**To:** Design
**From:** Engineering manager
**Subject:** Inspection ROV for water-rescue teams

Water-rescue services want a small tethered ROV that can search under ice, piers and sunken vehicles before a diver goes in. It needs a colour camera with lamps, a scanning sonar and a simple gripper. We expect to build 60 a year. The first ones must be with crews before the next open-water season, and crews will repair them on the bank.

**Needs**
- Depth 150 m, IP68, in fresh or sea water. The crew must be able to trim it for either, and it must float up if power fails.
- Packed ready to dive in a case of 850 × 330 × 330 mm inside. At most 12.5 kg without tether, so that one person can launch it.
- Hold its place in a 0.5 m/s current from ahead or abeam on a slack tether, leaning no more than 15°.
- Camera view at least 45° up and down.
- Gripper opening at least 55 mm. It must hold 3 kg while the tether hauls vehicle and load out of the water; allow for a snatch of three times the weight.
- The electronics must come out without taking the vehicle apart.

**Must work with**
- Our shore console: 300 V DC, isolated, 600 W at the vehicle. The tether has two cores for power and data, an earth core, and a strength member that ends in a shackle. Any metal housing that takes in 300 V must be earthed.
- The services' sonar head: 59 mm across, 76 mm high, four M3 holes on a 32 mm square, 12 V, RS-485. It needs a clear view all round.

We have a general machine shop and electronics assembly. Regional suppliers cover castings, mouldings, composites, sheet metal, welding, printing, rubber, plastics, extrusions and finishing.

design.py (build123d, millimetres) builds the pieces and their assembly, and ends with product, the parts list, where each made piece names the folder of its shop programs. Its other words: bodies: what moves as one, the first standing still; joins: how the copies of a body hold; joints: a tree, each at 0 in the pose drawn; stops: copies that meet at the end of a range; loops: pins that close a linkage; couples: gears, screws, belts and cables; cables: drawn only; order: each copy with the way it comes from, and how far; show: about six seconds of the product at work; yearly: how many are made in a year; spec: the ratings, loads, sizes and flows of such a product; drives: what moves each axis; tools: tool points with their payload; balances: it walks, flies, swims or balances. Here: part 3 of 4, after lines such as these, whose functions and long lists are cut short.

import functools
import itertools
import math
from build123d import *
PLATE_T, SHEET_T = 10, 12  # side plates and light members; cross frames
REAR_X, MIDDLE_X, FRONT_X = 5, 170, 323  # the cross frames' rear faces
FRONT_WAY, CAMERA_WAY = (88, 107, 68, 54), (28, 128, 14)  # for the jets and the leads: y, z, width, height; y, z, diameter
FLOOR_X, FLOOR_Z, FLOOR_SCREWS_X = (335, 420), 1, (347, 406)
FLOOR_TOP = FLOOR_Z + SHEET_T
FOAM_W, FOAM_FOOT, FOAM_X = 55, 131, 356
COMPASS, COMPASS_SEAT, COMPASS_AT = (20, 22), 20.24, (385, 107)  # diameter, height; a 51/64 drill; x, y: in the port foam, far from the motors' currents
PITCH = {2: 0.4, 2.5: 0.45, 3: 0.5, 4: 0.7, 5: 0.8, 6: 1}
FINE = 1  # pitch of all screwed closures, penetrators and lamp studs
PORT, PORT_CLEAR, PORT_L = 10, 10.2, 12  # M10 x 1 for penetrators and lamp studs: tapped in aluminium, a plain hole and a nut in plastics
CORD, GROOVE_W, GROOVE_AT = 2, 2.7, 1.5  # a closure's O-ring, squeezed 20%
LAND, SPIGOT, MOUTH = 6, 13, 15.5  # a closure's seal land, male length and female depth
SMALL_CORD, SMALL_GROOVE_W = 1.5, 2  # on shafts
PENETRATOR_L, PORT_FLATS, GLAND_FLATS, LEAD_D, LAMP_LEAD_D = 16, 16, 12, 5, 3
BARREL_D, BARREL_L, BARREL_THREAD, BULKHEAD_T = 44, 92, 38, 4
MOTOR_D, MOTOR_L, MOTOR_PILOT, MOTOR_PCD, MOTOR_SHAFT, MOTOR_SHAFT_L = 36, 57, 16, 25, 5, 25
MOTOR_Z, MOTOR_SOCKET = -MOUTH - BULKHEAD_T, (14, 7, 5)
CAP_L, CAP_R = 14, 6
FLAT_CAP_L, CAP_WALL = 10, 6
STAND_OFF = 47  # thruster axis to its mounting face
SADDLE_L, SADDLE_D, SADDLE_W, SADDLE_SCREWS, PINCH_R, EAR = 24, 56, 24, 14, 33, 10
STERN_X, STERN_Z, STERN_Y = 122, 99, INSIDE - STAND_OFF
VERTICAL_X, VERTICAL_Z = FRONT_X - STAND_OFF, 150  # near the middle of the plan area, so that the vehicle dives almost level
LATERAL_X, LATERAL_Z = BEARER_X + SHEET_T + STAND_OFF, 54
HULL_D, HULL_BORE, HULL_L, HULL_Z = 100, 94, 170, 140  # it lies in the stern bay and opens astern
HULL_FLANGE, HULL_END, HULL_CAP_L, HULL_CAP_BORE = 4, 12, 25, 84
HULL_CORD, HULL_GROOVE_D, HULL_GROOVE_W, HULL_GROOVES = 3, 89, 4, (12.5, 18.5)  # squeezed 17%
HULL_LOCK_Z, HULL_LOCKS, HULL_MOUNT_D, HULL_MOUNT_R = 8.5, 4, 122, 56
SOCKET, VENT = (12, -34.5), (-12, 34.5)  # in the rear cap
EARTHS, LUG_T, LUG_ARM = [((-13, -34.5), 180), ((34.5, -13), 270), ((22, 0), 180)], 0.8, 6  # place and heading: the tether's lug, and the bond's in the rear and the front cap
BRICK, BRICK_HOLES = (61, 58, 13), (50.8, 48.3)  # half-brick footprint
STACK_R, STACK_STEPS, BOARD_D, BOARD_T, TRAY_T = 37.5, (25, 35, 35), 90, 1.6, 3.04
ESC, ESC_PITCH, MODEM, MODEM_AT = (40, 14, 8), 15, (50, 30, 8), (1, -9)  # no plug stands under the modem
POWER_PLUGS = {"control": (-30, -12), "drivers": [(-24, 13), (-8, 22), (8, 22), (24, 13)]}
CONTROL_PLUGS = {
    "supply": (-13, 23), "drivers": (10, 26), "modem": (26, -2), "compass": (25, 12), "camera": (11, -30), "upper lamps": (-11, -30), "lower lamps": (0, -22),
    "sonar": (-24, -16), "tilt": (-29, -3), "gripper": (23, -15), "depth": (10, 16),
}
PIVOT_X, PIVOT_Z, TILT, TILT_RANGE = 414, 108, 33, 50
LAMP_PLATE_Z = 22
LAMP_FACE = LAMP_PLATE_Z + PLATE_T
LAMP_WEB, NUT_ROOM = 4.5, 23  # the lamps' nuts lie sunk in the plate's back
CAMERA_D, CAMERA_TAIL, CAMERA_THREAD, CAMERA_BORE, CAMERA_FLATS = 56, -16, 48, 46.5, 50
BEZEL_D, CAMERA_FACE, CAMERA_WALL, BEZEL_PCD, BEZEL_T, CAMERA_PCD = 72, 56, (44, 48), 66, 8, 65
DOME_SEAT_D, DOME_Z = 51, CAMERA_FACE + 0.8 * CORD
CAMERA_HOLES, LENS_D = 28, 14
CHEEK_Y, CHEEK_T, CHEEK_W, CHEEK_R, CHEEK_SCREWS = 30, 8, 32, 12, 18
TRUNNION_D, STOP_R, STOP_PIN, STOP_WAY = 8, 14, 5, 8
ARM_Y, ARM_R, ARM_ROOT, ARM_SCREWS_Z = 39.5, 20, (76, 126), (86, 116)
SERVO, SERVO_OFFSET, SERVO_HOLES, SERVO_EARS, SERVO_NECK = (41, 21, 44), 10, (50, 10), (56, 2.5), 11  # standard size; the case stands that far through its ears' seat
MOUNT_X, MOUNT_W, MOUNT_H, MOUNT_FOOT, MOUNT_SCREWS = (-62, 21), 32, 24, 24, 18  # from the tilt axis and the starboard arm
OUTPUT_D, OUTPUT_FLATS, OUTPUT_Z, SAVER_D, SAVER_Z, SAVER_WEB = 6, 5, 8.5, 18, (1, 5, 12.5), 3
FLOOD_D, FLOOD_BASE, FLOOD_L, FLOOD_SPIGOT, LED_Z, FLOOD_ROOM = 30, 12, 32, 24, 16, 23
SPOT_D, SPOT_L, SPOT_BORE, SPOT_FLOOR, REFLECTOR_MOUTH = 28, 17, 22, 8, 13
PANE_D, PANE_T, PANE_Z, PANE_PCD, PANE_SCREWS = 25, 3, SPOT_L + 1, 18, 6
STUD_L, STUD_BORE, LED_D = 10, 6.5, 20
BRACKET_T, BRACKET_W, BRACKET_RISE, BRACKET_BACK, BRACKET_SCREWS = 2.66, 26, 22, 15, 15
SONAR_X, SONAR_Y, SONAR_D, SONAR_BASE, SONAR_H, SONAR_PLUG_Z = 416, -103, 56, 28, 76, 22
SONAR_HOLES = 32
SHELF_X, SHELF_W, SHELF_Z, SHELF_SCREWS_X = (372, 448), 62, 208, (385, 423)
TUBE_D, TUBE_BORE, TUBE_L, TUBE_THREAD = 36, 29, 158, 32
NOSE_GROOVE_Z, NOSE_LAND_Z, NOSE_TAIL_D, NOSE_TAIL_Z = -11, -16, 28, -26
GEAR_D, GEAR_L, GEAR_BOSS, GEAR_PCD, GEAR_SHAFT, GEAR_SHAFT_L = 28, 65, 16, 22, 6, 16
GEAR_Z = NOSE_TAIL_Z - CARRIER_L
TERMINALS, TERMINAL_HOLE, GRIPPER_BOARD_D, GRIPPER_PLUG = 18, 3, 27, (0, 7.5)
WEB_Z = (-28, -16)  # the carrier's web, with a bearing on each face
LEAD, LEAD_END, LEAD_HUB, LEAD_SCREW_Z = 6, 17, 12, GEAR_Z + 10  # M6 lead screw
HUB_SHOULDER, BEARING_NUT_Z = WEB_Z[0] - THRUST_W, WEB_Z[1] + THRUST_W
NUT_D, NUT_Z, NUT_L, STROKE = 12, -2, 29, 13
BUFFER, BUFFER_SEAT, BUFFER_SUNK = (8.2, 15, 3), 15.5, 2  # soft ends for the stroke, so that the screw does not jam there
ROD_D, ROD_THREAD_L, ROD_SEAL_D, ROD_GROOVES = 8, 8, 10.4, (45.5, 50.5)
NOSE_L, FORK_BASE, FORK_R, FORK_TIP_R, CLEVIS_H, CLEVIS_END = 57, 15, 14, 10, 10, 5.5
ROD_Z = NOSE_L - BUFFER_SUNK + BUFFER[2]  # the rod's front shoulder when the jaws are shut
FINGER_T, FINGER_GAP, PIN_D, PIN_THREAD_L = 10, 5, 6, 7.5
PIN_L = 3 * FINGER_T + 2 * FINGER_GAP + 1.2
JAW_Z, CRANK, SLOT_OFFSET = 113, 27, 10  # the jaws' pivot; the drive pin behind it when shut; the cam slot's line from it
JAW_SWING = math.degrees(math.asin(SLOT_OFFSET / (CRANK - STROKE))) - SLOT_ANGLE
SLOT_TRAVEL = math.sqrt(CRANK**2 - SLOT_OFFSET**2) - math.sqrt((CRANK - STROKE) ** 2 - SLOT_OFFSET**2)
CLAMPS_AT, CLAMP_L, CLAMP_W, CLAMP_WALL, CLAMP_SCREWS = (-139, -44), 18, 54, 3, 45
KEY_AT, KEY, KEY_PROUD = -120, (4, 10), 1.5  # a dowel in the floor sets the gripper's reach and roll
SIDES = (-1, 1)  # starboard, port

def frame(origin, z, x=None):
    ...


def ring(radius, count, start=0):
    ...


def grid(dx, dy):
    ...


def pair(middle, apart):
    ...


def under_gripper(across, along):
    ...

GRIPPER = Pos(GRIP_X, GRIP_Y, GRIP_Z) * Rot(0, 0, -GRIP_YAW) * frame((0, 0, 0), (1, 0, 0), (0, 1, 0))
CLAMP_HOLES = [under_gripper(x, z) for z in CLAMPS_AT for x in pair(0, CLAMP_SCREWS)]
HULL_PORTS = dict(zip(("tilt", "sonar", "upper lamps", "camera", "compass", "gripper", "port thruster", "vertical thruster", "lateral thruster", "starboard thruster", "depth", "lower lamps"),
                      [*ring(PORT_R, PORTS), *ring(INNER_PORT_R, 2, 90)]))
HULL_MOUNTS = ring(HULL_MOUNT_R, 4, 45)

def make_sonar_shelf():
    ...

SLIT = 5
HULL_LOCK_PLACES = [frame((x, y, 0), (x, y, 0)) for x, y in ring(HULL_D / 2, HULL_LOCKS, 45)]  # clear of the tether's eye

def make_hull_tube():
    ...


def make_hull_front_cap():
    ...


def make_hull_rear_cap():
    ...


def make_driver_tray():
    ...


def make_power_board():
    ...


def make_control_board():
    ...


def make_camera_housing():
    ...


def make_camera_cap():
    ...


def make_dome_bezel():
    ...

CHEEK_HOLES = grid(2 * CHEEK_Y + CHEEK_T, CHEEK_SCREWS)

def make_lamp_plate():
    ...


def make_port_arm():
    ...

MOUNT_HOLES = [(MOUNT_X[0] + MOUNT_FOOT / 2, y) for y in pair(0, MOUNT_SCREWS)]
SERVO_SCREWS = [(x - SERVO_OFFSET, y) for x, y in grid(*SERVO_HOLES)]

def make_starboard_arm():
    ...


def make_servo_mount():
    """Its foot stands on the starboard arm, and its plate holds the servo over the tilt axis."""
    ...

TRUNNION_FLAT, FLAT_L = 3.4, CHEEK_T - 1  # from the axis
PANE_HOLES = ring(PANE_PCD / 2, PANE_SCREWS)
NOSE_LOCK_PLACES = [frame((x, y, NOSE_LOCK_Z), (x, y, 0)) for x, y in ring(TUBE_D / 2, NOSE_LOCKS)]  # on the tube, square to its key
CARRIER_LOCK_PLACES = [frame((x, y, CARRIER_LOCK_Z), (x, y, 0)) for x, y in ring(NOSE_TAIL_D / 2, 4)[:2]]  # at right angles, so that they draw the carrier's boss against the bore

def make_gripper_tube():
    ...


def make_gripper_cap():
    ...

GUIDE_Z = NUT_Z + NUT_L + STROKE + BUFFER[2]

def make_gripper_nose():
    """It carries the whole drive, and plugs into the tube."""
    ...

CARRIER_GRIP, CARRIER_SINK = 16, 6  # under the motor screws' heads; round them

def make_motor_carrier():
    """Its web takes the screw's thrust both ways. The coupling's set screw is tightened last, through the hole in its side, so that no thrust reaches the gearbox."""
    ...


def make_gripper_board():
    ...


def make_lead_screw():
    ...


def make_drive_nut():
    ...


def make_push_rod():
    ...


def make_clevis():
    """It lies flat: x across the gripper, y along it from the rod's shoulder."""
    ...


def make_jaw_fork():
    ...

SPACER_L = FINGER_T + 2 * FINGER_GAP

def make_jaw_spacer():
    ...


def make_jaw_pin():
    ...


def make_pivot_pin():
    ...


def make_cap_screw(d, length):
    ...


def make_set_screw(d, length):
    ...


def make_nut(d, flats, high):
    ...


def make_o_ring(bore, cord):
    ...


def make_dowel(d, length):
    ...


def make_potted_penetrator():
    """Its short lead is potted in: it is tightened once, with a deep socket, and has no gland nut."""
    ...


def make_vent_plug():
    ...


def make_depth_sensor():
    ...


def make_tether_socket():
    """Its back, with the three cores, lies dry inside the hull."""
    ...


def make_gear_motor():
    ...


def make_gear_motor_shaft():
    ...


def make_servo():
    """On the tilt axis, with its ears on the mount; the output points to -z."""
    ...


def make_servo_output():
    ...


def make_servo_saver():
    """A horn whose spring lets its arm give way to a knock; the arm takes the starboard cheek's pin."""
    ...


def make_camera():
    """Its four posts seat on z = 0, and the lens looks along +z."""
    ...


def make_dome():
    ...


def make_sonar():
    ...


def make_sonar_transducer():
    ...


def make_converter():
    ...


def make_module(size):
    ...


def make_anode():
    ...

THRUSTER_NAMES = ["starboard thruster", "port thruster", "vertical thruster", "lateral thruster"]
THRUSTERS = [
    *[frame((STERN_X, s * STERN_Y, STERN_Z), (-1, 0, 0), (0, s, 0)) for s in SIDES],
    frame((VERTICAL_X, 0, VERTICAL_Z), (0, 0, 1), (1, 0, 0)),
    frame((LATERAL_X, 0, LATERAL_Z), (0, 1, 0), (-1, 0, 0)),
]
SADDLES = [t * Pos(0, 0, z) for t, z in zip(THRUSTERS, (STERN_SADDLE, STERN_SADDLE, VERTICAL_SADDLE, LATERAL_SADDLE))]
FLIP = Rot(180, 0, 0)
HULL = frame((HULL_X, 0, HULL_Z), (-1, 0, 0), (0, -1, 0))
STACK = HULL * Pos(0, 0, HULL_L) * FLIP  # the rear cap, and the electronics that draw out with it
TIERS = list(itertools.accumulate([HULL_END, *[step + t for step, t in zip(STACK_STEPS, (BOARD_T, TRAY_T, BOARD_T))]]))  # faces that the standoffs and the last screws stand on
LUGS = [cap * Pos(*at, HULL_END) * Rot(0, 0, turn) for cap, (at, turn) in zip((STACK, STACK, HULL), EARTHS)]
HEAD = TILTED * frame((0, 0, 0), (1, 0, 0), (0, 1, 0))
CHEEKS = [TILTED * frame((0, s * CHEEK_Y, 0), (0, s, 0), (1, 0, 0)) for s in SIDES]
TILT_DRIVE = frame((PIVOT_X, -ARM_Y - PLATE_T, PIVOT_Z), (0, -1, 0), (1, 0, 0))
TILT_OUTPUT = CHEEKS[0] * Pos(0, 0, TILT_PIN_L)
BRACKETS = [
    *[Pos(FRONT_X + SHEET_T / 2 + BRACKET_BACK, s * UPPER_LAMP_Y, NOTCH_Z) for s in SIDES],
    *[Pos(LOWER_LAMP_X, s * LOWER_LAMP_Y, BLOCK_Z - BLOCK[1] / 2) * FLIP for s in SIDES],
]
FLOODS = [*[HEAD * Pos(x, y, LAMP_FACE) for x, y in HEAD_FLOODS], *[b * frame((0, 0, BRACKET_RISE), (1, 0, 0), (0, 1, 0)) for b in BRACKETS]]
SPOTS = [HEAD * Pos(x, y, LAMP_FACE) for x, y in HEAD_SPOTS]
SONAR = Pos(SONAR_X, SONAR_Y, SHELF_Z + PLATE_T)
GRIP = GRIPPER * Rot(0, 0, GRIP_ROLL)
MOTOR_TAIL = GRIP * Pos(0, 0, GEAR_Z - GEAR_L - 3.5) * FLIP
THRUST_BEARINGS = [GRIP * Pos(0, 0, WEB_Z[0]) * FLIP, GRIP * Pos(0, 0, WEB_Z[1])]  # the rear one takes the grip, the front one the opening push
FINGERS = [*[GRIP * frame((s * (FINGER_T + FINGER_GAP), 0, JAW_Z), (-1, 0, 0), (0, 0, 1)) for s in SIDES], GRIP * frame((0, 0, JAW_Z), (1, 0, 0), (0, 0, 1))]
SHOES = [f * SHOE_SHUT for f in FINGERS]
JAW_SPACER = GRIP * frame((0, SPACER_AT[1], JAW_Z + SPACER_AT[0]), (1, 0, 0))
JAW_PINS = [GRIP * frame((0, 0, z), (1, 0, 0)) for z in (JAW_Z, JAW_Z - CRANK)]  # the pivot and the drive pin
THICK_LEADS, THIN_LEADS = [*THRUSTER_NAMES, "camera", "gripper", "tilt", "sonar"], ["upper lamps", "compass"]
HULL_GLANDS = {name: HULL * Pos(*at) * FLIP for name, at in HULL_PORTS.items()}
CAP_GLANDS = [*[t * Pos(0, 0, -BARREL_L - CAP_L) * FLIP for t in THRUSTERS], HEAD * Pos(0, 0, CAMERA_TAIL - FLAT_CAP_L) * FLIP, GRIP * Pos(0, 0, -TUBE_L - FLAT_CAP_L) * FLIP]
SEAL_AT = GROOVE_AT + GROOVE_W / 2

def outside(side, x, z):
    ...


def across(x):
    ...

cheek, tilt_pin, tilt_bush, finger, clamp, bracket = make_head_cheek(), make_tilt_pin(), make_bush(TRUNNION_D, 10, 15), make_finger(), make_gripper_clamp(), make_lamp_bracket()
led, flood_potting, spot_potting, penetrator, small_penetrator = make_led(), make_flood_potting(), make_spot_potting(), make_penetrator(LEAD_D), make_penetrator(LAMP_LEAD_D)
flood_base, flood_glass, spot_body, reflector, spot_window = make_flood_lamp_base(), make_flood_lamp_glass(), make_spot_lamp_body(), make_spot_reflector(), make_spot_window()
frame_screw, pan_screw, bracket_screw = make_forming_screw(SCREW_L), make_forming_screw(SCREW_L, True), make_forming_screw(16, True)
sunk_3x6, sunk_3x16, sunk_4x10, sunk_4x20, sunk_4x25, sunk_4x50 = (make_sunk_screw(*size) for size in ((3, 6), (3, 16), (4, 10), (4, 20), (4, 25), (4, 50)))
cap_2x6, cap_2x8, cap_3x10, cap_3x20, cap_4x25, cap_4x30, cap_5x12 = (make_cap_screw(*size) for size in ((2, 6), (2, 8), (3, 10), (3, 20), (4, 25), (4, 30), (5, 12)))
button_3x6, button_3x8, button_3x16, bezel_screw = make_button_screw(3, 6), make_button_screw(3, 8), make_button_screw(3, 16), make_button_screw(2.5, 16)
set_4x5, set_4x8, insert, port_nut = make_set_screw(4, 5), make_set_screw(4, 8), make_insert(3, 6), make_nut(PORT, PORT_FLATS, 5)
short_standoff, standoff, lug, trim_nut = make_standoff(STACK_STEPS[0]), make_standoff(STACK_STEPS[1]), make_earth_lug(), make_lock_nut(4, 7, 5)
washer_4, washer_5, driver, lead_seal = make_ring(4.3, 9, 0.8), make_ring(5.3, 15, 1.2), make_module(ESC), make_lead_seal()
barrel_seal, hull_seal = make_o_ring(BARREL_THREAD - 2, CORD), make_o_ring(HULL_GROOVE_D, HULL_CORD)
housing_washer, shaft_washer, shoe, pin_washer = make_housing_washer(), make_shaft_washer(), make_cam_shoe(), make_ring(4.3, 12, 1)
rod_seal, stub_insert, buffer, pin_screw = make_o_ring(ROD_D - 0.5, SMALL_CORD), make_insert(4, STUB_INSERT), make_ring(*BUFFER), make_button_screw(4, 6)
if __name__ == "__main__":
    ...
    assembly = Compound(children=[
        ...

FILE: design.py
        *[s * frame((-PINCH_R, EAR + SLIT / 2, 0), (0, 1, 0)) * cap_4x25 for s in SADDLES],  # Pinch screw
        *[s * frame((STAND_OFF + SHEET_T, 0, z), (1, 0, 0)) * frame_screw for s in SADDLES[2:] for z in pair(0, SADDLE_SCREWS)],  # Saddle screw

        HULL * make_hull_tube(),  # Hull tube-1
        HULL * make_hull_front_cap(),  # Hull front cap-1
        STACK * make_hull_rear_cap(),  # Hull rear cap-1
        *[end * Pos(0, 0, z + HULL_GROOVE_W / 2) * hull_seal for end in (HULL, STACK) for z in HULL_GROOVES],  # Hull O-ring
        *[end * Pos(0, 0, HULL_LOCK_Z) * place * sunk_3x6 for end in (HULL, STACK) for place in HULL_LOCK_PLACES],  # Hull lock screw
        *[HULL * Pos(x, y) * FLIP * bracket_screw for x, y in HULL_MOUNTS],  # Hull screw
        *[p * penetrator for p in (*CAP_GLANDS, *[HULL_GLANDS[name] for name in THICK_LEADS])],  # Penetrator
        *[HULL_GLANDS[name] * small_penetrator for name in THIN_LEADS],  # Small penetrator
        HULL_GLANDS["lower lamps"] * make_potted_penetrator(),  # Potted penetrator-1
        *[p * Pos(0, 0, -CAP_WALL) * FLIP * port_nut for p in CAP_GLANDS],  # Penetrator nut
        HULL_GLANDS["depth"] * make_depth_sensor(),  # Depth sensor-1
        STACK * Pos(*SOCKET) * FLIP * make_tether_socket(),  # Tether socket-1
        STACK * Pos(*VENT) * FLIP * make_vent_plug(),  # Vent plug-1
        STACK * FLIP * make_anode(),  # Anode-1
        STACK * FLIP * Pos(0, 0, 4) * make_cap_screw(4, 10),  # Anode screw-1
        STACK * Pos(0, 0, HULL_END) * make_converter(),  # Converter-1
        *[STACK * Pos(x, y, HULL_END + BRICK[2]) * cap_3x20 for x, y in grid(*BRICK_HOLES)],  # Converter screw
        *[at * lug for at in LUGS],  # Earth lug
        *[at * Pos(0, 0, LUG_T) * button_3x6 for at in LUGS],  # Earth screw
        *[STACK * Pos(x, y, TIERS[0]) * short_standoff for x, y in ring(STACK_R, 4)],  # Short standoff
        *[STACK * Pos(x, y, z) * standoff for z in TIERS[1:3] for x, y in ring(STACK_R, 4)],  # Standoff
        STACK * Pos(0, 0, TIERS[1] - BOARD_T) * make_power_board(),  # Power board-1
        STACK * Pos(0, 0, TIERS[2] - TRAY_T) * make_driver_tray(),  # Driver tray-1
        STACK * Pos(0, 0, TIERS[3] - BOARD_T) * make_control_board(),  # Control board-1
        *[STACK * Pos(x, y, TIERS[3]) * button_3x6 for x, y in ring(STACK_R, 4)],  # Board screw
        *[STACK * Pos(0, (k - 1.5) * ESC_PITCH, TIERS[2]) * driver for k in range(4)],  # Thruster driver
        STACK * Pos(*MODEM_AT, TIERS[2] - TRAY_T) * FLIP * make_module(MODEM),  # Tether modem-1

        HEAD * make_camera_housing(),  # Camera housing-1
        HEAD * Pos(0, 0, CAMERA_TAIL) * make_camera_cap(),  # Camera cap-1
        HEAD * Pos(0, 0, CAMERA_TAIL + SEAL_AT) * make_o_ring(CAMERA_THREAD - 2, CORD),  # Camera O-ring-1
        HEAD * Pos(0, 0, CAMERA_WALL[0]) * make_camera(),  # Camera-1
        *[HEAD * Pos(x, y, CAMERA_WALL[1]) * cap_2x8 for x, y in grid(CAMERA_HOLES, CAMERA_HOLES)],  # Camera screw
        HEAD * Pos(0, 0, (CAMERA_FACE + DOME_Z) / 2) * make_o_ring(DOME_SEAT_D, CORD),  # Dome O-ring-1
        HEAD * Pos(0, 0, DOME_Z) * make_dome(),  # Dome-1
        HEAD * make_dome_bezel(),  # Dome bezel-1
        *[HEAD * Pos(x, y, CAMERA_FACE + BEZEL_T) * bezel_screw for x, y in ring(BEZEL_PCD / 2, 6)],  # Bezel screw
        HEAD * Pos(0, 0, LAMP_PLATE_Z) * make_lamp_plate(),  # Lamp plate-1
        *[HEAD * Pos(x, y, LAMP_PLATE_Z) * FLIP * button_3x16 for x, y in ring(CAMERA_PCD / 2, 4, 45)],  # Housing screw
        *[c * cheek for c in CHEEKS],  # Head cheek
        *[HEAD * Pos(x, y, LAMP_FACE) * sunk_4x20 for x, y in CHEEK_HOLES],  # Cheek screw
        *[c * frame((-TRUNNION_FLAT - 8, 0, CHEEK_T / 2), (-1, 0, 0)) * set_4x8 for c in CHEEKS],  # Cheek set screw
        *[c * tilt_pin for c in CHEEKS],  # Tilt pin
        CHEEKS[1] * Pos(STOP_R, 0, 0) * make_dowel(STOP_PIN, 16),  # Stop pin-1
        CHEEKS[0] * Pos(STOP_R, 0, 0) * make_dowel(STOP_PIN, 24),  # Drive pin-1
        frame((PIVOT_X, ARM_Y + PLATE_T, PIVOT_Z), (0, -1, 0), (1, 0, 0)) * make_port_arm(),  # Port arm-1
        frame((PIVOT_X, -ARM_Y, PIVOT_Z), (0, -1, 0), (1, 0, 0)) * make_starboard_arm(),  # Starboard arm-1
        *[across(FRONT_X) * Pos(s * (ARM_Y + PLATE_T / 2), z) * FLIP * pan_screw for s in SIDES for z in ARM_SCREWS_Z],  # Arm screw
        *[frame((PIVOT_X, s * ARM_Y, PIVOT_Z), (0, -s, 0)) * tilt_bush for s in SIDES],  # Tilt bush
        TILT_DRIVE * make_servo_mount(),  # Servo mount-1
        *[TILT_DRIVE * Pos(x, y, -PLATE_T) * FLIP * frame_screw for x, y in MOUNT_HOLES],  # Mount screw
        TILT_DRIVE * make_servo(),  # Tilt servo-1
        *[TILT_DRIVE * Pos(x, y, MOUNT_H + SERVO_EARS[1]) * cap_3x10 for x, y in SERVO_SCREWS],  # Servo screw
        TILT_OUTPUT * make_servo_output(),  # Tilt servo output-1
        TILT_OUTPUT * make_servo_saver(),  # Servo saver-1
        TILT_OUTPUT * Pos(0, 0, OUTPUT_Z - SAVER_WEB) * FLIP * button_3x8,  # Saver screw-1

        *[f * flood_base for f in FLOODS],  # Flood lamp base
        *[f * flood_glass for f in FLOODS],  # Flood lamp glass
        *[f * Pos(0, 0, LED_Z) * led for f in FLOODS],  # Flood LED
        *[f * flood_potting for f in FLOODS],  # Flood potting
        *[s * spot_body for s in SPOTS],  # Spot lamp body
        *[s * Pos(0, 0, SPOT_FLOOR) * led for s in SPOTS],  # Spot LED
        *[s * reflector for s in SPOTS],  # Spot reflector
        *[s * spot_potting for s in SPOTS],  # Spot potting
        *[s * Pos(0, 0, PANE_Z) * spot_window for s in SPOTS],  # Spot window
        *[s * Pos(x, y, PANE_Z + PANE_T) * cap_2x6 for s in SPOTS for x, y in PANE_HOLES],  # Window screw
        *[lamp * Pos(0, 0, -STUD_L) * lead_seal for lamp in FLOODS + SPOTS],  # Lamp lead seal
        *[b * bracket for b in BRACKETS],  # Lamp bracket
        *[f * Pos(0, 0, -BRACKET_T) * FLIP * port_nut for f in FLOODS[2:]],  # Lamp nut
        *[f * Pos(0, 0, -LAMP_WEB) * FLIP * port_nut for f in FLOODS[:2] + SPOTS],  # Head lamp nut
        *[b * Pos(-BRACKET_BACK, y, BRACKET_T) * bracket_screw for b in BRACKETS for y in pair(0, BRACKET_SCREWS)],  # Bracket screw

        Pos(0, 0, SHELF_Z) * make_sonar_shelf(),  # Sonar shelf-1
        *[outside(-1, x, SHELF_Z + PLATE_T / 2) * pan_screw for x in SHELF_SCREWS_X],  # Shelf screw
        SONAR * make_sonar(),  # Sonar-1
        SONAR * make_sonar_transducer(),  # Sonar transducer-1
        *[SONAR * Pos(x, y, -PLATE_T) * FLIP * sunk_3x16 for x, y in grid(SONAR_HOLES, SONAR_HOLES)],  # Sonar screw

        GRIPPER * make_gripper_tube(),  # Gripper tube-1
        GRIP * Pos(0, 0, -TUBE_L) * make_gripper_cap(),  # Gripper cap-1

        GRIP * make_gripper_nose(),  # Gripper nose-1
        *[GRIPPER * place * sunk_3x6 for place in NOSE_LOCK_PLACES],  # Nose lock screw
        GRIP * Pos(0, 0, NOSE_GROOVE_Z - GROOVE_W / 2) * make_o_ring(27, CORD),  # Nose O-ring-1
        GRIP * Pos(0, 0, SEAL_AT - TUBE_L) * make_o_ring(TUBE_THREAD - 2, CORD),  # Gripper O-ring-1
        *[GRIP * Pos(0, 0, z + SMALL_GROOVE_W / 2) * rod_seal for z in ROD_GROOVES],  # Rod O-ring
        GRIP * make_motor_carrier(),  # Motor carrier-1
        *[GRIP * place * sunk_4x10 for place in CARRIER_LOCK_PLACES],  # Carrier lock screw
        GRIP * Pos(0, 0, GEAR_Z) * make_gear_motor(),  # Gripper motor-1
        GRIP * Pos(0, 0, GEAR_Z) * make_gear_motor_shaft(),  # Gripper motor shaft-1
        *[GRIP * Pos(x, y, GEAR_Z + CARRIER_GRIP) * cap_3x20 for x, y in ring(GEAR_PCD / 2, 4, 45)],  # Carrier screw
        MOTOR_TAIL * make_gripper_board(),  # Gripper board-1
        GRIP * make_lead_screw(),  # Lead screw-1
        GRIP * frame((GEAR_SHAFT / 2 - 0.5 + 3, 0, LEAD_SCREW_Z), (1, 0, 0)) * make_set_screw(3, 3),  # Coupling set screw-1
        *[at * housing_washer for at in THRUST_BEARINGS],  # Thrust bearing housing washer
        *[at * shaft_washer for at in THRUST_BEARINGS],  # Thrust bearing shaft washer
        GRIP * Pos(0, 0, BEARING_NUT_Z) * make_nut(LEAD, 10, 3),  # Bearing nut-1
        GRIP * make_drive_nut(),  # Drive nut-1
        GRIP * make_push_rod(),  # Push rod-1
        *[GRIP * Pos(0, 0, z - BUFFER[2]) * buffer for z in (ROD_Z, GUIDE_Z)],  # Rod buffer
        GRIP * frame((0, 0, ROD_Z), (0, -1, 0), (1, 0, 0)) * make_clevis(),  # Clevis-1
        GRIP * make_jaw_fork(),  # Jaw fork-1
        *[GRIP * Pos(x, y, NOSE_L + FORK_BASE) * cap_3x20 for x, y in ring(FORK_R, 4)],  # Fork screw
        *[f * finger for f in FINGERS],  # Finger
        *[at * shoe for at in SHOES],  # Cam shoe
        JAW_SPACER * make_jaw_spacer(),  # Jaw spacer-1
        *[JAW_SPACER * turn * Pos(0, 0, SPACER_L / 2 + FINGER_T) * button_3x16 for turn in (Pos(), FLIP)],  # Spacer screw
        JAW_PINS[0] * make_pivot_pin(),  # Pivot pin-1
        JAW_PINS[1] * make_jaw_pin(),  # Jaw pin-1
        *[p * turn * Pos(0, 0, PIN_L / 2) * pin_washer for p in JAW_PINS for turn in (Pos(), FLIP)],  # Pin washer
        *[p * turn * Pos(0, 0, PIN_L / 2 + 1) * pin_screw for p in JAW_PINS for turn in (Pos(), FLIP)],  # Pin screw
        *[GRIPPER * Pos(0, 0, z) * clamp for z in CLAMPS_AT],  # Gripper clamp
        Pos(*under_gripper(0, KEY_AT), FLOOR_TOP + KEY_PROUD - KEY[1]) * make_dowel(*KEY),  # Gripper key-1
        *[Pos(x, y, FLOOR_Z) * FLIP * sunk_4x25 for x, y in CLAMP_HOLES],  # Clamp screw
    ])


# ---- Pieces and bought parts


def made(name, material, finish, threads=()):
    return {name: {"folder": name.lower().replace(" ", "_"), "material": material, "finish": finish, **({"threads": list(threads)} if threads else {})}}


def unit(name, bought, material, finish, grams, threads=()):
    return {name: {"bought": bought, "material": material, "finish": finish, "grams": grams, **({"threads": list(threads)} if threads else {})}}


def stock(bought, *names):
    return {name: {"bought": bought, "material": "stainless steel 316", "finish": "stainless steel"} for name in names}


def seal(bought, name):
    return {name: {"bought": bought, "material": "rubber NBR", "finish": "black rubber"}}


def thread(male, d, z0, z1, at=(0, 0), pitch=None):
    return {"male": male, "d": d, "pitch": pitch or PITCH.get(d, FINE), "from": [*at, z0], "to": [*at, z1]}


def male(d, z, way):
    return thread(True, d, z + way * (LAND + 1.6), z + way * SPIGOT)


def female(d, z, way):
    return thread(False, d, z + way * LAND, z + way * SPIGOT)


def standoff_unit(name, length, grams):
    return unit(name, f"male-female hexagon standoff M3 x {length} + 6, 5.5 across flats, brass", "brass", "brass", grams, [thread(True, 3, -0.75, -6), thread(False, 3, length, length - 7)])


HDPE, POM, ALU, STEEL = "HDPE", "acetal (POM)", "aluminium 6061-T6", "stainless steel 316"
YELLOW, BLACK, GREY, ANODISED = "#f0b000 plastic", "black plastic", "#3c3c3e plastic", "black anodised"
FITTING = [thread(True, PORT, 0, -PORT_L)]
LAMP_STUD = [thread(True, PORT, -1.6, -STUD_L)]
NUT_UNIT = {"bought": "bulkhead nut M10 x 1, 16 across flats, anodised aluminium", "material": "anodised aluminium", "finish": ANODISED, "grams": 1.9, "threads": [thread(False, PORT, 0, 5)]}
SERVO_UNIT = "digital underwater servo, standard size 41 x 21, oil-filled, 200 m, 5 V 1.8 A, steel gears, potentiometer, 1.8 N m stall"
GEAR_UNIT = "planetary gear motor 28 mm, 27:1, 24 V, 400 rpm, 0.2 N m, with suppression capacitors"
THRUST_UNIT = "thrust ball bearing F6-14M, 6 x 14 x 5, grooved washers, 2.2 kN static"

PIECES = {
    **made("Starboard plate", HDPE, YELLOW), **made("Port plate", HDPE, YELLOW), **made("Cross bar", HDPE, YELLOW),
    **made("Rear frame", HDPE, BLACK), **made("Middle frame", HDPE, BLACK), **made("Front frame", HDPE, BLACK), **made("Thruster bearer", HDPE, YELLOW),
    **made("Stern bar", HDPE, BLACK), **made("Floor plate", HDPE, BLACK), **made("Sonar shelf", HDPE, BLACK),
    **made("Ballast", "mild steel S235", "zinc steel"), **made("Ballast spacer", HDPE, BLACK), **made("Ballast box", POM, "#23252d plastic"),
    **made("Float tube", "PVC", "#f7b800 paint"), **made("Float tail", ALU, ANODISED), **made("Float nose", ALU, "aluminium"),
    **made("Port foam", "foam", GREY), **made("Starboard foam", "foam", GREY), **made("Deck foam", "foam", GREY), **made("Foam anchor", "PVC", GREY),
    **made("Float core", "foam", "#8fae8a plastic"), **made("Bow block", "foam", "#2c2c2c plastic"),  # rigid closed-cell PVC buoyancy foam
    **made("Thruster barrel", ALU, "aluminium", [female(BARREL_THREAD, 0, -1), female(BARREL_THREAD, -BARREL_L, 1)]),
    **made("Thruster cap", POM, BLACK, [male(BARREL_THREAD, 0, 1)]),
    **made("Barrier cup", POM, BLACK, [male(BARREL_THREAD, 0, -1)]),
    **made("Rotor hub", "free-cutting steel 11SMnPb30", "zinc steel"), **made("Stub shaft", STEEL, "stainless steel"),
    **made("Left propeller", "PA12", BLACK), **made("Right propeller", "PA12", BLACK), **made("Nozzle", "PA12", BLACK), **made("Thruster saddle", POM, BLACK),
    **made("Hull tube", ALU, ANODISED), **made("Hull front cap", ALU, ANODISED, [thread(False, PORT, 0, HULL_END, at) for at in HULL_PORTS.values()]),
    **made("Hull rear cap", ALU, ANODISED, [thread(False, PORT, 0, HULL_END, at) for at in (SOCKET, VENT)]),
    **made("Driver tray", "aluminium 5052-H32", "aluminium"), **made("Power board", "FR4", "green"), **made("Control board", "FR4", "green"),
    **made("Camera housing", POM, BLACK, [female(CAMERA_THREAD, CAMERA_TAIL, 1)]),
    **made("Camera cap", POM, BLACK, [male(CAMERA_THREAD, 0, 1)]),
    **made("Dome bezel", ALU, ANODISED), **made("Head cheek", ALU, ANODISED), **made("Port arm", HDPE, BLACK), **made("Starboard arm", HDPE, BLACK),
    **made("Lamp plate", POM, BLACK), **made("Servo mount", POM, BLACK), **made("Tilt pin", STEEL, "stainless steel"),
    **made("Flood lamp base", ALU, "aluminium", LAMP_STUD), **made("Flood lamp glass", "acrylic", "#d9d8d2 plastic"),
    **made("Spot lamp body", ALU, ANODISED, LAMP_STUD), **made("Spot reflector", ALU, "aluminium"), **made("Spot window", "acrylic", "clear"), **made("Lamp bracket", "aluminium 5052-H32", ANODISED),
    **made("Gripper tube", ALU, ANODISED, [female(TUBE_THREAD, -TUBE_L, 1)]),
    **made("Gripper cap", POM, BLACK, [male(TUBE_THREAD, 0, 1)]),
    **made("Gripper nose", ALU, ANODISED), **made("Motor carrier", ALU, "aluminium"),
    **made("Lead screw", STEEL, "stainless steel", [thread(True, LEAD, BEARING_NUT_Z - 0.5, LEAD_END)]),
    **made("Drive nut", "phosphor bronze", "bronze", [thread(False, LEAD, NUT_Z, NUT_Z + NUT_L)]),
    **made("Push rod", STEEL, "stainless steel", [thread(True, LEAD, NUT_Z + NUT_L - ROD_THREAD_L, NUT_Z + NUT_L - 1.6), thread(True, LEAD, ROD_Z + 1.6, ROD_Z + ROD_THREAD_L)]),
    **made("Clevis", ALU, ANODISED, [{"male": False, "d": LEAD, "pitch": PITCH[LEAD], "from": [0, 0, 0], "to": [0, ROD_THREAD_L, 0]}]),
    **made("Gripper board", "FR4", "green"), **made("Jaw fork", "PA12", BLACK), **made("Finger", POM, YELLOW), **made("Jaw spacer", ALU, ANODISED),
    **made("Jaw pin", STEEL, "stainless steel"), **made("Gripper clamp", POM, BLACK),
    **made("Cam shoe", "phosphor bronze", "bronze"), **made("Belly guard", "aluminium 5052-H32", ANODISED), **made("Pivot pin", STEEL, "stainless steel"),

    # Medium thread lock goes on each Motor screw, Carrier screw, Carrier lock screw, Nose lock screw, Guard screw, Spacer screw, Pin screw, Cheek screw, Stub screw and Saver screw, all set screws and the Bearing nut.
    # The Barrier cups and the Thruster, Camera and Gripper caps are tightened to 3 N m by their flats, on a dry-film thread lock for plastics; the nozzles lock the cups too.
    # The Earth screws and Hull lock screws take none: they carry the earth, in threads and countersinks that are masked from the anodising.
    **stock("WOOD 3.5x30", "Plate screw", "Stern bar screw", "Deck screw", "Saddle screw", "Mount screw"),  # countersunk thread-forming screws for plastics
    **stock("TAPPING 3.5x30", "Arm screw", "Shelf screw"), **stock("TAPPING 3.5x16", "Bracket screw", "Hull screw"),
    **stock("ISO10642 M3x6", "Hull lock screw", "Nose lock screw"), **stock("ISO10642 M3x16", "Nozzle screw", "Sonar screw", "Guard screw"), **stock("ISO10642 M4x10", "Carrier lock screw"),
    **stock("ISO10642 M4x20", "Cheek screw", "Spur screw"), **stock("ISO10642 M4x25", "Clamp screw"), **stock("ISO10642 M4x50", "Ballast screw", "Trim screw"),
    **stock("ISO4762 M2x6", "Window screw"), **stock("ISO4762 M2x8", "Camera screw"), **stock("ISO4762 M3x10", "Servo screw"), **stock("ISO4762 M3x20", "Carrier screw", "Converter screw", "Fork screw"),
    **stock("ISO4762 M4x10", "Anode screw"), **stock("ISO4762 M4x25", "Pinch screw"), **stock("ISO4762 M4x30", "Stub screw"), **stock("ISO4762 M5x12", "Float screw"),
    **stock("ISO7380 M2.5x16", "Bezel screw"), **stock("ISO7380 M3x6", "Board screw", "Earth screw"), **stock("ISO7380 M3x8", "Motor screw", "Saver screw"), **stock("ISO7380 M3x16", "Housing screw", "Spacer screw"),
    **stock("ISO7380 M4x6", "Pin screw"), **stock("ISO4026 M3x3", "Coupling set screw"), **stock("ISO4026 M4x5", "Hub set screw"), **stock("ISO4026 M4x8", "Cheek set screw"),
    **stock("ISO4035 M6", "Bearing nut"), **stock("ISO10511 M4", "Trim nut", "Spur nut"), **stock("ISO7040 M6", "Eye nut"),
    **stock("ISO7089 M4", "Thrust washer"), **stock("ISO7089 M6", "Eye washer"),
    **stock("ISO2338 5x16", "Stop pin"), **stock("ISO2338 5x24", "Drive pin"), **stock("ISO2338 4x10", "Gripper key"),
    "Nozzle insert": {"bought": "INSERT M3x6"}, "Stub insert": {"bought": "INSERT M4x8"},
    **unit("Thrust bearing housing washer", THRUST_UNIT, "bearing steel 100Cr6", "ground steel", 1.2), **unit("Thrust bearing shaft washer", THRUST_UNIT, "bearing steel 100Cr6", "ground steel", 2.1),
    **seal("ORING 36x2", "Barrel O-ring"), **seal("ORING 89x3", "Hull O-ring"), **seal("ORING 46x2", "Camera O-ring"), **seal("ORING 51x2", "Dome O-ring"),
    **seal("ORING 30x2", "Gripper O-ring"), **seal("ORING 27x2", "Nose O-ring"), **seal("ORING 7.5x1.5", "Rod O-ring"),
    **unit("Float washer", "large washer ISO 7093 M5, stainless A4", STEEL, "stainless steel", 1.5), **unit("Pin washer", "large washer ISO 7093 M4, stainless A4", STEEL, "stainless steel", 0.8),
    **standoff_unit("Short standoff", STACK_STEPS[0], 5.5), **standoff_unit("Standoff", STACK_STEPS[1], 7.7),
    **{name: NUT_UNIT for name in ("Lamp nut", "Head lamp nut", "Penetrator nut")},
    **unit("Propeller bush", "flanged plain bush 6 x 8 x 6, flange 12, plastic, for water", "acetal (POM)", "dark grey plastic", 0.3),
    **unit("Tilt bush", "flanged plain bush 8 x 10 x 10, flange 15, plastic, for water", "acetal (POM)", "dark grey plastic", 0.55),
    **unit("Rod buffer", "buffer washer 8.2 x 15 x 3, polyurethane 90 Shore A", "polyurethane", "black rubber", 0.45),
    **unit("Earth lug", "ring terminal 1 mm2, M3, toothed, bent up", "tinned copper", "tin", 0.6),
    **unit("Tether eye", "eye bolt M6 x 22, 75 kg, stainless A4", STEEL, "stainless steel", 47, [thread(True, 6, 0, -22)]),
    **unit("Tether socket", "wet-mate bulkhead socket M10 x 1 with face O-ring, 3 pins, one of them earth, keyed, 600 V 10 A, 300 m", "anodised aluminium", ANODISED, 14, FITTING),
    **unit("Penetrator", "compression cable gland M10 x 1 with face O-ring, gland nut 12 across flats, for 5 mm cable, 300 m", "anodised aluminium", ANODISED, 8, FITTING),
    **unit("Small penetrator", "compression cable gland M10 x 1 with face O-ring, gland nut 12 across flats, for 3 mm cable, 300 m", "anodised aluminium", ANODISED, 9, FITTING),
    **unit("Potted penetrator", "potted cable penetrator M10 x 1 with face O-ring and a 3 mm lead, 300 m", "anodised aluminium", ANODISED, 6, FITTING),
    **unit("Vent plug", "vacuum test and vent plug M10 x 1 with O-rings, 300 m", "anodised aluminium", ANODISED, 8, FITTING),
    **unit("Depth sensor", "depth and temperature sensor M10 x 1 with O-ring, 30 bar, I2C, 3.3 V", "anodised aluminium", "red anodised", 6, FITTING),
    **unit("Anode", "zinc anode 30 x 8", "zinc", "zinc", 33),
    **unit("Thruster motor", "brushless motor 36 x 57, 24 V 100 W, 3500 rpm, 0.25 N m, Hall sensors, two ball bearings", "steel and copper", "black paint", 190, [thread(False, 3, 0, -6, at) for at in ring(MOTOR_PCD / 2, 4, 45)]),
    **unit("Thruster motor rotor", "brushless motor 36 x 57, 24 V 100 W, 3500 rpm, 0.25 N m, Hall sensors, two ball bearings", "steel", "steel", 70),
    **unit("Inner magnet", "neodymium ring magnet 20 x 14 x 16, 8 poles", "neodymium", "nickel", 19),
    **unit("Outer magnet", "neodymium ring magnet 36 x 27 x 16, 8 poles, with back iron, sealed in epoxy", "neodymium in epoxy", "black plastic", 50),
    **unit("Gripper motor", GEAR_UNIT, "steel and zinc", "steel", 155, [thread(False, 3, 0, -5, at) for at in ring(GEAR_PCD / 2, 4, 45)]),
    **unit("Gripper motor shaft", GEAR_UNIT, "stainless steel 303", "stainless steel", 5),
    **unit("Tilt servo", SERVO_UNIT, "anodised aluminium and steel", ANODISED, 80),
    **unit("Tilt servo output", SERVO_UNIT, STEEL, "stainless steel", 4, [thread(False, 3, OUTPUT_Z, OUTPUT_Z + 7)]),
    **unit("Servo saver", "servo saver horn, stainless spring, gives way at 1.2 N m", "PA6-GF30 and stainless steel", BLACK, 6),
    **unit("Camera", "colour board camera 32 x 32, 12 V 1.5 W, with M12 lens", "FR4 and glass", BLACK, 22, [thread(False, 2, 0, -6, at) for at in grid(CAMERA_HOLES, CAMERA_HOLES)]),
    **unit("Dome", "acrylic dome window 56, flange 60, wall 4", "acrylic", "clear", 20),
    **unit("Lamp lead seal", "flexible polyurethane potting resin", "polyurethane rubber", "black rubber", 0.4),
    **unit("Flood potting", "clear flexible polyurethane potting resin", "polyurethane rubber", "clear", 2.8),
    **unit("Spot potting", "clear flexible polyurethane potting resin", "polyurethane rubber", "clear", 1.2),
    **unit("Flood LED", "LED module 20 mm, 24 V 5 W, with its current regulator and thermal cut-back at 60 C, leads at the back", "aluminium", "white", 2),
    **unit("Spot LED", "LED module 20 mm, 24 V 3 W, with its current regulator and thermal cut-back at 60 C, leads at the back", "aluminium", "white", 2),
    **unit("Sonar", "scanning sonar head 56 x 76, 700 kHz, 12 V 4 W, RS-485, stepper and encoder, 300 m", "anodised aluminium and polyurethane", BLACK, 290, [thread(False, 3, 0, 8, at) for at in grid(SONAR_HOLES, SONAR_HOLES)]),
    **unit("Sonar transducer", "scanning sonar head 56 x 76, 700 kHz, 12 V 4 W, RS-485, stepper and encoder, 300 m", "piezoceramic", "dark grey plastic", 35),
    **unit("Converter", "isolated DC-DC converter, half brick, 300 V to 24 V 600 W, with input fuse and filter", "aluminium and epoxy", BLACK, 130),
    **unit("Thruster driver", "brushless motor driver 24 V 12 A, Hall inputs, reversing, pulse command, supply current limit set to 4.2 A", "FR4", "blue plastic", 12),
    **unit("Tether modem", "power-line modem for video and commands, 12 V 3 W, with 300 V coupler", "FR4", "dark green plastic", 22),
    **unit("Compass and gyro", "compass and gyro module, potted 20 x 22 with its lead, I2C, 3.3 V, 300 m", "epoxy", BLACK, 9),
}


def copies(name, first, last=None):
    return [f"{name}-{k}" for k in range(first, (last or first) + 1)]


def share(name, each, k):
    """The copies of a piece that belong to the k-th of several like units."""
    return copies(name, each * (k - 1) + 1, each * k)


def point(place, *local):
    return [round(v, 3) for v in (place * Pos(*local)).position] if local else [round(v, 3) for v in place.position]


def heading(place, local):
    return [round(v, 6) for v in (place * Pos(*local)).position - place.position]


X, Y, Z, AFT, STARBOARD, BELOW = (1, 0, 0), (0, 1, 0), (0, 0, 1), (-1, 0, 0), (0, -1, 0), (0, 0, -1)
PROPELLERS = ["Left propeller-1", *copies("Right propeller", 1, 3)]
THRUSTER_UNITS = list(enumerate(zip(THRUSTER_NAMES, THRUSTERS, PROPELLERS), 1))

BODIES = {
    "frame": [],
    **{name: [f"Thruster motor rotor-{k}", f"Rotor hub-{k}", f"Hub set screw-{k}", f"Inner magnet-{k}", f"Outer magnet-{k}", prop, *share("Propeller bush", 2, k)] for k, (name, _, prop) in THRUSTER_UNITS},
    "head": ["Camera housing-1", "Camera cap-1", "Camera O-ring-1", "Camera-1", *copies("Camera screw", 1, 4), "Dome O-ring-1", "Dome-1", "Dome bezel-1", *copies("Bezel screw", 1, 6), "Penetrator-5", "Penetrator nut-5",
             "Lamp plate-1", *copies("Housing screw", 1, 4), *copies("Head cheek", 1, 2), *copies("Cheek screw", 1, 4), *copies("Cheek set screw", 1, 2), *copies("Tilt pin", 1, 2), "Stop pin-1", "Drive pin-1",
             "Tilt servo output-1", "Servo saver-1", "Saver screw-1", *[c for part in ("Flood lamp base", "Flood lamp glass", "Flood LED", "Flood potting") for c in copies(part, 1, 2)],
             *[c for part in ("Spot lamp body", "Spot LED", "Spot reflector", "Spot window", "Spot potting") for c in copies(part, 1, 4)], *copies("Lamp lead seal", 1, 2), *copies("Lamp lead seal", 7, 10),
             *copies("Window screw", 1, len(SPOTS) * PANE_SCREWS), *copies("Head lamp nut", 1, 6)],
    "transducer": ["Sonar transducer-1"],
    "lead screw": ["Gripper motor shaft-1", "Lead screw-1", "Coupling set screw-1", *copies("Thrust bearing shaft washer", 1, 2), "Bearing nut-1"],
    "rod": ["Drive nut-1", "Push rod-1", "Clevis-1", "Jaw pin-1", *copies("Pin washer", 3, 4), *copies("Pin screw", 3, 4)],
    "upper jaw": ["Finger-1", "Finger-2", "Jaw spacer-1", *copies("Spacer screw", 1, 2)],
    "lower jaw": ["Finger-3"],
    **{f"shoe {k}": [f"Cam shoe-{k}"] for k in (1, 2, 3)},
}

ANCHORED = [*2 * ["Starboard foam-1"], *2 * ["Port foam-1"], *4 * ["Bow block-1"], *4 * ["Bow block-2"], *2 * ["Deck foam-1"]]

JOINS = [
    *[[f"Foam anchor-{k}", foam, "glue"] for k, foam in enumerate(ANCHORED, 1)], ["Compass and gyro-1", "Port foam-1", "glue"],
    *[[piece, f"Float tube-{k}", "glue"] for k in (1, 2) for piece in (f"Float tail-{k}", f"Float nose-{k}", f"Float core-{k}")],
    *[join for k, (_, _, prop) in THRUSTER_UNITS for join in (
        [f"Inner magnet-{k}", f"Rotor hub-{k}", "glue"], [f"Outer magnet-{k}", prop, "glue"], *[[bush, prop, "press"] for bush in share("Propeller bush", 2, k)],
        [f"Outer magnet-{k}", f"Inner magnet-{k}", "magnet"],  # two rotors, coupled through the barrier until they slip at about 0.9 N m; taken as one body
        *[[insert, f"Nozzle-{k}", "press"] for insert in share("Nozzle insert", 2, k)], [f"Stub insert-{k}", f"Barrier cup-{k}", "press"],  # knurled and set with heat
        [f"Thruster saddle-{k}", f"Thruster barrel-{k}", "clamp"])],
    *[[module, "Driver tray-1", "glue"] for module in (*copies("Thruster driver", 1, 4), "Tether modem-1")], ["Converter-1", "Power board-1", "solder"],
    *[[f"{part}-{k}", f"Flood lamp base-{k}", "glue"] for k in range(1, 7) for part in ("Flood LED", "Flood potting", "Flood lamp glass")],
    *[[f"{part}-{k}", f"{seat}-{k}", "glue"] for k in range(1, 5) for part, seat in (("Spot LED", "Spot lamp body"), ("Spot potting", "Spot lamp body"), ("Spot reflector", "Spot lamp body"), ("Spot window", "Spot reflector"))],
    *[[f"Lamp lead seal-{k}", lamp, "glue"] for k, lamp in enumerate([*copies("Flood lamp base", 1, 6), *copies("Spot lamp body", 1, 4)], 1)],
    ["Stop pin-1", "Head cheek-2", "press"], ["Drive pin-1", "Head cheek-1", "press"], ["Tilt bush-1", "Starboard arm-1", "press"], ["Tilt bush-2", "Port arm-1", "press"], ["Gripper key-1", "Floor plate-1", "press"],
    ["Gripper board-1", "Gripper motor-1", "solder"], ["Pivot pin-1", "Jaw fork-1", "press"], ["Jaw pin-1", "Clevis-1", "press"], *[[f"Rod buffer-{k}", "Gripper nose-1", "glue"] for k in (1, 2)],
    ["Push rod-1", "Drive nut-1", "glue"], ["Push rod-1", "Clevis-1", "glue"],  # thread lock, since the screw's torque passes both threads
]

JAWS = [("upper jaw", 1), ("lower jaw", -1)]
JOINTS = [
    *[{"name": name, "type": "hinge", "on": "frame", "moves": name, "at": point(place), "axis": heading(place, Z)} for _, (name, place, _) in THRUSTER_UNITS],
    {"name": "camera tilt", "type": "hinge", "on": "frame", "moves": "head", "at": point(HEAD), "axis": STARBOARD, "range": [-TILT_RANGE - TILT, TILT_RANGE - TILT]},
    {"name": "sonar scan", "type": "hinge", "on": "frame", "moves": "transducer", "at": point(SONAR, 0, 0, SONAR_BASE), "axis": Z},
    {"name": "grip", "type": "hinge", "on": "frame", "moves": "lead screw", "at": point(GRIP, 0, 0, WEB_Z[1]), "axis": heading(GRIP, BELOW), "range": [0, 360 * STROKE / PITCH[LEAD]]},
    {"name": "rod", "type": "slide", "on": "frame", "moves": "rod", "at": point(GRIP, 0, 0, NOSE_L), "axis": heading(GRIP, Z), "range": [0, STROKE]},
    *[{"name": jaw, "type": "hinge", "on": "frame", "moves": jaw, "at": point(GRIP, 0, 0, JAW_Z), "axis": heading(GRIP, (-s, 0, 0)), "range": [0, math.ceil(10 * JAW_SWING) / 10]} for jaw, s in JAWS],
    *[{"name": f"shoe {k}", "type": "slide", "on": jaw, "moves": f"shoe {k}", "at": point(at), "axis": heading(at, X), "range": [0, math.ceil(10 * SLOT_TRAVEL) / 10]}
      for k, (at, jaw) in enumerate(zip(SHOES, ("upper jaw", "upper jaw", "lower jaw")), 1)],
]

DRIVES = [
    *[{"joint": name, "by": [f"Thruster motor-{k}", f"Thruster motor rotor-{k}"], "rated": 0.25, "peak": 0.5, "speed": 3500 * 6} for k, (name, _, _) in THRUSTER_UNITS],
    {"joint": "camera tilt", "by": ["Tilt servo-1", "Tilt servo output-1"], "rated": 0.6, "peak": 1.2, "speed": 60},  # peak: where the servo saver gives way
    {"joint": "sonar scan", "by": ["Sonar-1", "Sonar transducer-1"], "rated": 0.02, "peak": 0.04, "speed": 90},
    {"joint": "grip", "by": ["Gripper motor-1", "Gripper motor shaft-1"], "rated": 0.2, "peak": 0.48, "speed": 400 * 6},  # peak: at the driver's current limit
]


# ---- Cables


def lead(d, *corners):
    """A cable through its corners, each rounded to 3.2 diameters. A body's name says what carries the corners after it."""
    body, spots = "frame", []
    for corner in corners:
        if isinstance(corner, str):
            body = corner
        else:
            spots.append((body, Vector(*corner)))
    runs = [(b - a).normalized() for (_, a), (_, b) in zip(spots, spots[1:])]
    through = [(*spots[0], runs[0])]
    for (body, at), come, go in zip(spots[1:], runs, runs[1:]):
        half, radius = math.radians(come.get_angle(go)) / 2, 3.2 * d
        if half < 0.01:
            through.append((body, at, go))
        else:
            back, crown = radius * math.tan(half), (go - come).normalized() * radius * (1 / math.cos(half) - 1)
            through += [(body, at - come * back, come), (body, at + crown, (come + go).normalized()), (body, at + go * back, go)]
    through.append((*spots[-1], runs[-1]))
    return {"d": d, "finish": "black rubber", "through": [[body, [round(v, 2) for v in at], [round(v, 3) for v in way]] for body, at, way in through]}


TURN = PENETRATOR_L + 3.3 * LEAD_D  # from a penetrator's seat to its cable's first corner
STERN_TURN_X, LATERAL_TURN_Y, VERTICAL_TURN_Z = STERN_X + BARREL_L + CAP_L + TURN, -BARREL_L - CAP_L - TURN, VERTICAL_Z - BARREL_L - CAP_L - TURN
VERTICAL_LOOP_X = VERTICAL_X + 6.6 * LEAD_D  # the lead turns up again over the belly guard's spur


def leave(port, turn=TURN):
    return [point(HULL_GLANDS[port], 0, 0, -PORT_L), point(HULL_GLANDS[port], 0, 0, turn)]


def reach_motor(k):
    return [point(CAP_GLANDS[k], 0, 0, TURN), point(THRUSTERS[k], 0, 0, MOTOR_Z - MOTOR_L - MOTOR_SOCKET[2])]


def lamp_end(lamp, dx, back, floor=LED_Z):
    """From a corner behind a lamp's stud to its LED; two leads share the stud's bore."""
    return [point(lamp, dx * LAMP_LEAD_D / 2, 0, -STUD_L - back), point(lamp, dx * LAMP_LEAD_D / 2, 0, floor)]


def head_lamps(flood, port_spot, starboard_spot):
    return [lead(LAMP_LEAD_D, "head", *lamp_end(port_spot, -1, 10, SPOT_FLOOR)[::-1], *lamp_end(flood, 1, 10)),
            lead(LAMP_LEAD_D, "head", *lamp_end(flood, -1, 10)[::-1], *lamp_end(starboard_spot, 1, 10, SPOT_FLOOR))]


# Outside, the leads are tied to the frames, and those to the head hang 25 longer than drawn, for its whole tilt; ties and slack are left out
WET_CABLES = [
    *[lead(LEAD_D, *leave(THRUSTER_NAMES[k]), (STERN_TURN_X, s * 46, 108), *reach_motor(k)) for k, s in enumerate(SIDES)],
    lead(LEAD_D, *leave("vertical thruster", 27), (243, 36, 100), (305, 38, 92), (VERTICAL_LOOP_X, 0, 45), (VERTICAL_LOOP_X, 0, VERTICAL_TURN_Z), *reach_motor(2)),
    lead(LEAD_D, *leave("lateral thruster", 29), (238, -48, 92), (266, -82, 70), (264, LATERAL_TURN_Y, LATERAL_Z), *reach_motor(3)),
    lead(LEAD_D, *leave("tilt", 30), (250, -48, 129), (310, -90, 120), (345, -99.5, PIVOT_Z), point(TILT_DRIVE, -SERVO_OFFSET - SERVO[0] / 2, 0, 50)),
    lead(LEAD_D, *leave("gripper", 30), (262, 56, 120), (296, 66, 92), point(CAP_GLANDS[5], 0, 0, 38), point(GRIP, 0, 0, 5 - TUBE_L), point(MOTOR_TAIL, *GRIPPER_PLUG, 16), point(MOTOR_TAIL, *GRIPPER_PLUG, BOARD_T)),
    lead(LEAD_D, *leave("sonar"), (224, -50, 186), (226, -51, 214), (280, -54, 212), (325, -80, 238), point(SONAR, -68, 0, SONAR_PLUG_Z), point(SONAR, -SONAR_D / 2 - 22, 0, SONAR_PLUG_Z)),
    lead(LEAD_D, *leave("camera", 31), (230, *CAMERA_WAY[:2]), (356, *CAMERA_WAY[:2]), "head", point(HEAD, 35, 0, CAMERA_TAIL - FLAT_CAP_L - TURN), point(CAP_GLANDS[4], 0, 0, TURN), point(HEAD, 0, 0, CAMERA_WALL[0] - 14)),
    lead(LAMP_LEAD_D, *leave("compass", 27), (226, 50, 135), (300, 84, 124), (COMPASS_AT[0], COMPASS_AT[1], FOAM_FOOT - 14), (*COMPASS_AT, FOAM_FOOT)),
    lead(LAMP_LEAD_D, *leave("upper lamps", 26), (219, -39, 180), (219, -40, 209), (262, -46, 207), (295, -44, 215), *lamp_end(FLOODS[2], -1, 20)),
    lead(LAMP_LEAD_D, *lamp_end(FLOODS[2], 1, 10)[::-1], *lamp_end(FLOODS[3], -1, 10)),
    lead(LAMP_LEAD_D, *lamp_end(FLOODS[3], 1, 10)[::-1], (327, 57, 226), (350, 57, 222), (385, 62, 130), "head", point(HEAD, 55, 0, -14), point(HEAD, 55, 0, 7), point(HEAD, 55, 28, 9), *lamp_end(SPOTS[1], 1, 12, SPOT_FLOOR)),
    *head_lamps(FLOODS[0], SPOTS[1], SPOTS[0]),
    lead(LAMP_LEAD_D, *leave("lower lamps", 27), (246, -34, 124), (296, -62, 104), (345, -85, 92), *lamp_end(FLOODS[4], 1, 50)),
    lead(LAMP_LEAD_D, *lamp_end(FLOODS[4], -1, 50)[::-1], (343, -80, 56), (343, 80, 56), *lamp_end(FLOODS[5], -1, 60)),
    lead(LAMP_LEAD_D, *lamp_end(FLOODS[5], 1, 40)[::-1], (385, 70, 95), "head", point(HEAD, 59, 0, 0), point(HEAD, 58, -36, 13), *lamp_end(SPOTS[3], 1, 10, SPOT_FLOOR)),
    *head_lamps(FLOODS[1], SPOTS[3], SPOTS[2]),
]

# Inside the hull the leads from the front cap are 150 longer than drawn, so that the stack draws out before they are unplugged
POWER_D, WIRE_D, SIGNAL_D, EARTH_D = 3.8, 2.5, 1.5, 1.7  # bundles of cores: two or three of 0.75 mm2 with the Hall wires; up to 2.5 A; signals; one core of 1 mm2
TRAY_FOOT, DRIVER_TOP, GLAND_Z, MODEM_FACE = TIERS[2] - TRAY_T, TIERS[2] + ESC[2], HULL_L - PORT_L, TIERS[2] - TRAY_T - MODEM[2]
PLUG_TURN, UNDER_TRAY = 26, TRAY_FOOT - 4  # over the power board: a mated plug with its solder cups, and its lead's bend

# Each way to a driver: its angle in the rim's notches, the driver, the place on it, and its corner's height over it
SUPPLY_WAYS = [(132, 0, -17, 13), (126, 1, -8, 13), (54, 3, -17, 14), (48, 2, 8, 14)]
MOTOR_WAYS = [(34, 2, 12, 13), (144, 1, -13, 20), (125, 0, 4, 19), (41, 3, 1, 22)]
SIGNAL_WAYS = [(49, 0, 17, 19), (46, 1, 17, 21), (54, 2, 17, 19), (51, 3, 17, 16)]
MOTOR_DROPS, SIGNAL_RISES = [(17, 31), (15, 32), (6, 28), (10, 22)], (19, 17, 14, 13)  # their corners under the penetrators, and over the control board
PLUG_WAYS = {"camera": (10, 30), "tilt": (14, 16), "sonar": (6, 16), "gripper": (19, 16), "upper lamps": (20, 16), "lower lamps": (12, 18), "compass": (15, 29), "depth": (8, 30)}  # likewise


def dry(d, *corners):
    return lead(d, *[point(STACK, *corner) for corner in corners])


def run(spot, *levels):
    return [(*spot, z) for z in levels]


def gland(port, drop):
    return run((HULL_PORTS[port][0], -HULL_PORTS[port][1]), GLAND_Z, GLAND_Z - drop)


def notch(angle, *levels):
    return run(ring(BOARD_D / 2 - 3.5, 1, angle)[0], *levels)


def to_driver(level, angle, k, x, rise):
    return [*notch(angle, level, DRIVER_TOP + rise), *run((x, (k - 1.5) * ESC_PITCH), DRIVER_TOP + rise, DRIVER_TOP)]


def off_board(spot, tier, rise):
    return run(spot, TIERS[tier], TIERS[tier] + rise)


def off_lug(k, rise):
    return [point(STACK.inverse() * LUGS[k], LUG_ARM, 0, z) for z in (4, rise)]


DRY_CABLES = [
    dry(WIRE_D, *run(SOCKET, HULL_END, HULL_END + 18), *notch(314, HULL_END + 18, MODEM_FACE - 10), *run((15, -14), MODEM_FACE - 10, MODEM_FACE)),
    dry(WIRE_D, *run((-12, -19), MODEM_FACE, MODEM_FACE - 10), *notch(228, MODEM_FACE - 10, HULL_END + 19), (-20, -12, HULL_END + 19)),
    dry(EARTH_D, *run((SOCKET[0] - 2.5, SOCKET[1] + 2), HULL_END, HULL_END + 18), (0, -31, HULL_END + 18), *off_lug(0, 18)[::-1]),
    dry(EARTH_D, *off_lug(1, 14), *notch(324, HULL_END + 21, GLAND_Z - 21), *off_lug(2, 14)[::-1]),
    *[dry(POWER_D, *off_board(spot, 1, PLUG_TURN), *to_driver(UNDER_TRAY, *way)) for spot, way in zip(POWER_PLUGS["drivers"], SUPPLY_WAYS)],
    dry(POWER_D, *off_board(POWER_PLUGS["control"], 1, PLUG_TURN), *notch(233, UNDER_TRAY, TIERS[3] + 36), *off_board(CONTROL_PLUGS["supply"], 3, 36)[::-1]),
    *[dry(POWER_D, *gland(name, first), *to_driver(GLAND_Z - second, *way)) for name, (first, second), way in zip(THRUSTER_NAMES, MOTOR_DROPS, MOTOR_WAYS)],
    *[dry(SIGNAL_D, *off_board((CONTROL_PLUGS["drivers"][0] + 2 * way[1] - 3, CONTROL_PLUGS["drivers"][1]), 3, rise), *to_driver(TIERS[3] + rise, *way)) for rise, way in zip(SIGNAL_RISES, SIGNAL_WAYS)],
    dry(SIGNAL_D, *off_board(CONTROL_PLUGS["modem"], 3, 13), *notch(305, TIERS[3] + 13, MODEM_FACE - 6), *run((5, -16), MODEM_FACE - 6, MODEM_FACE)),
    *[dry(WIRE_D, *gland(name, drop), *off_board(CONTROL_PLUGS[name], 3, rise)[::-1]) for name, (drop, rise) in PLUG_WAYS.items()],
]


# ---- Order of assembly


def put(names, way=None, place=None, travel=60):
    step = {"put": [names] if isinstance(names, str) else names}
    return {**step, "from": heading(place, way) if place else list(way), "travel": travel} if way else step


def pour(name):
    return {"put": [name], "in_place": "poured"}

def capped(cap, ring, k, place, side):
    """A screwed cap that first takes its O-ring and the k-th penetrator. The lead is fed through and plugged in, the cap turns about it, and the gland nut is tightened last."""
    back = tuple(-v for v in side)
    return fit(f"{cap} sealed", [put(cap), put(ring, back, place, 30), put(f"Penetrator-{k}", side, place), put(f"Penetrator nut-{k}", back, place)], side, place)


def group(name, *steps):
    return {"group": name, "steps": list(steps)}


def fit(name, steps, way=None, place=None, travel=60):
    """Built aside, and then put in."""
    return [group(name, *steps), put(f"@{name}", way, place, travel)]


def thruster_steps(k):
    _, (_, at, prop) = THRUSTER_UNITS[k - 1]
    bushes, rings = share("Propeller bush", 2, k), share("Barrel O-ring", 2, k)
    return [
        put(f"Thruster barrel-{k}"), put([f"Thruster motor-{k}", f"Thruster motor rotor-{k}"], BELOW, at, 110), put(share("Motor screw", 4, k), Z, at),
        *fit(f"inner rotor {k}", [put(f"Rotor hub-{k}"), put(f"Inner magnet-{k}", Z, at)], Z, at), put(f"Hub set screw-{k}", X, at),
        *fit(f"barrier {k}", [put(f"Barrier cup-{k}"), put(f"Stub insert-{k}", Z, at), put(rings[0], BELOW, at, 30)], Z, at), *capped(f"Thruster cap-{k}", rings[1], k, at, BELOW), put(f"Stub shaft-{k}", Z, at),
        *fit(f"nozzle {k}", [put(f"Nozzle-{k}"), put(share("Nozzle insert", 2, k), X, at)], Z, at),
        *fit(f"propeller {k}", [put(prop), put(bushes[0], BELOW, at), put(bushes[1], Z, at), put(f"Outer magnet-{k}", BELOW, at)], Z, at, 80), put(f"Thrust washer-{k}", Z, at), put(f"Stub screw-{k}", Z, at),
        put(f"Thruster saddle-{k}", BELOW, at, 130), put(f"Pinch screw-{k}", Y, at),
    ]


def flood(k):
    at = FLOODS[k - 1]
    return fit(f"flood lamp {k}", [put(f"Flood lamp base-{k}"), put(f"Flood LED-{k}", Z, at), pour(f"Lamp lead seal-{k}"), pour(f"Flood potting-{k}"), put(f"Flood lamp glass-{k}", Z, at)], Z, at)


def spot(k):
    return fit(f"spot lamp {k}", [put(f"Spot lamp body-{k}"), put(f"Spot LED-{k}", Z, HEAD), pour(f"Lamp lead seal-{len(FLOODS) + k}"), put(f"Spot reflector-{k}", Z, HEAD), pour(f"Spot potting-{k}"), put(f"Spot window-{k}", Z, HEAD),
                                  put(share("Window screw", PANE_SCREWS, k), Z, HEAD)], Z, HEAD)
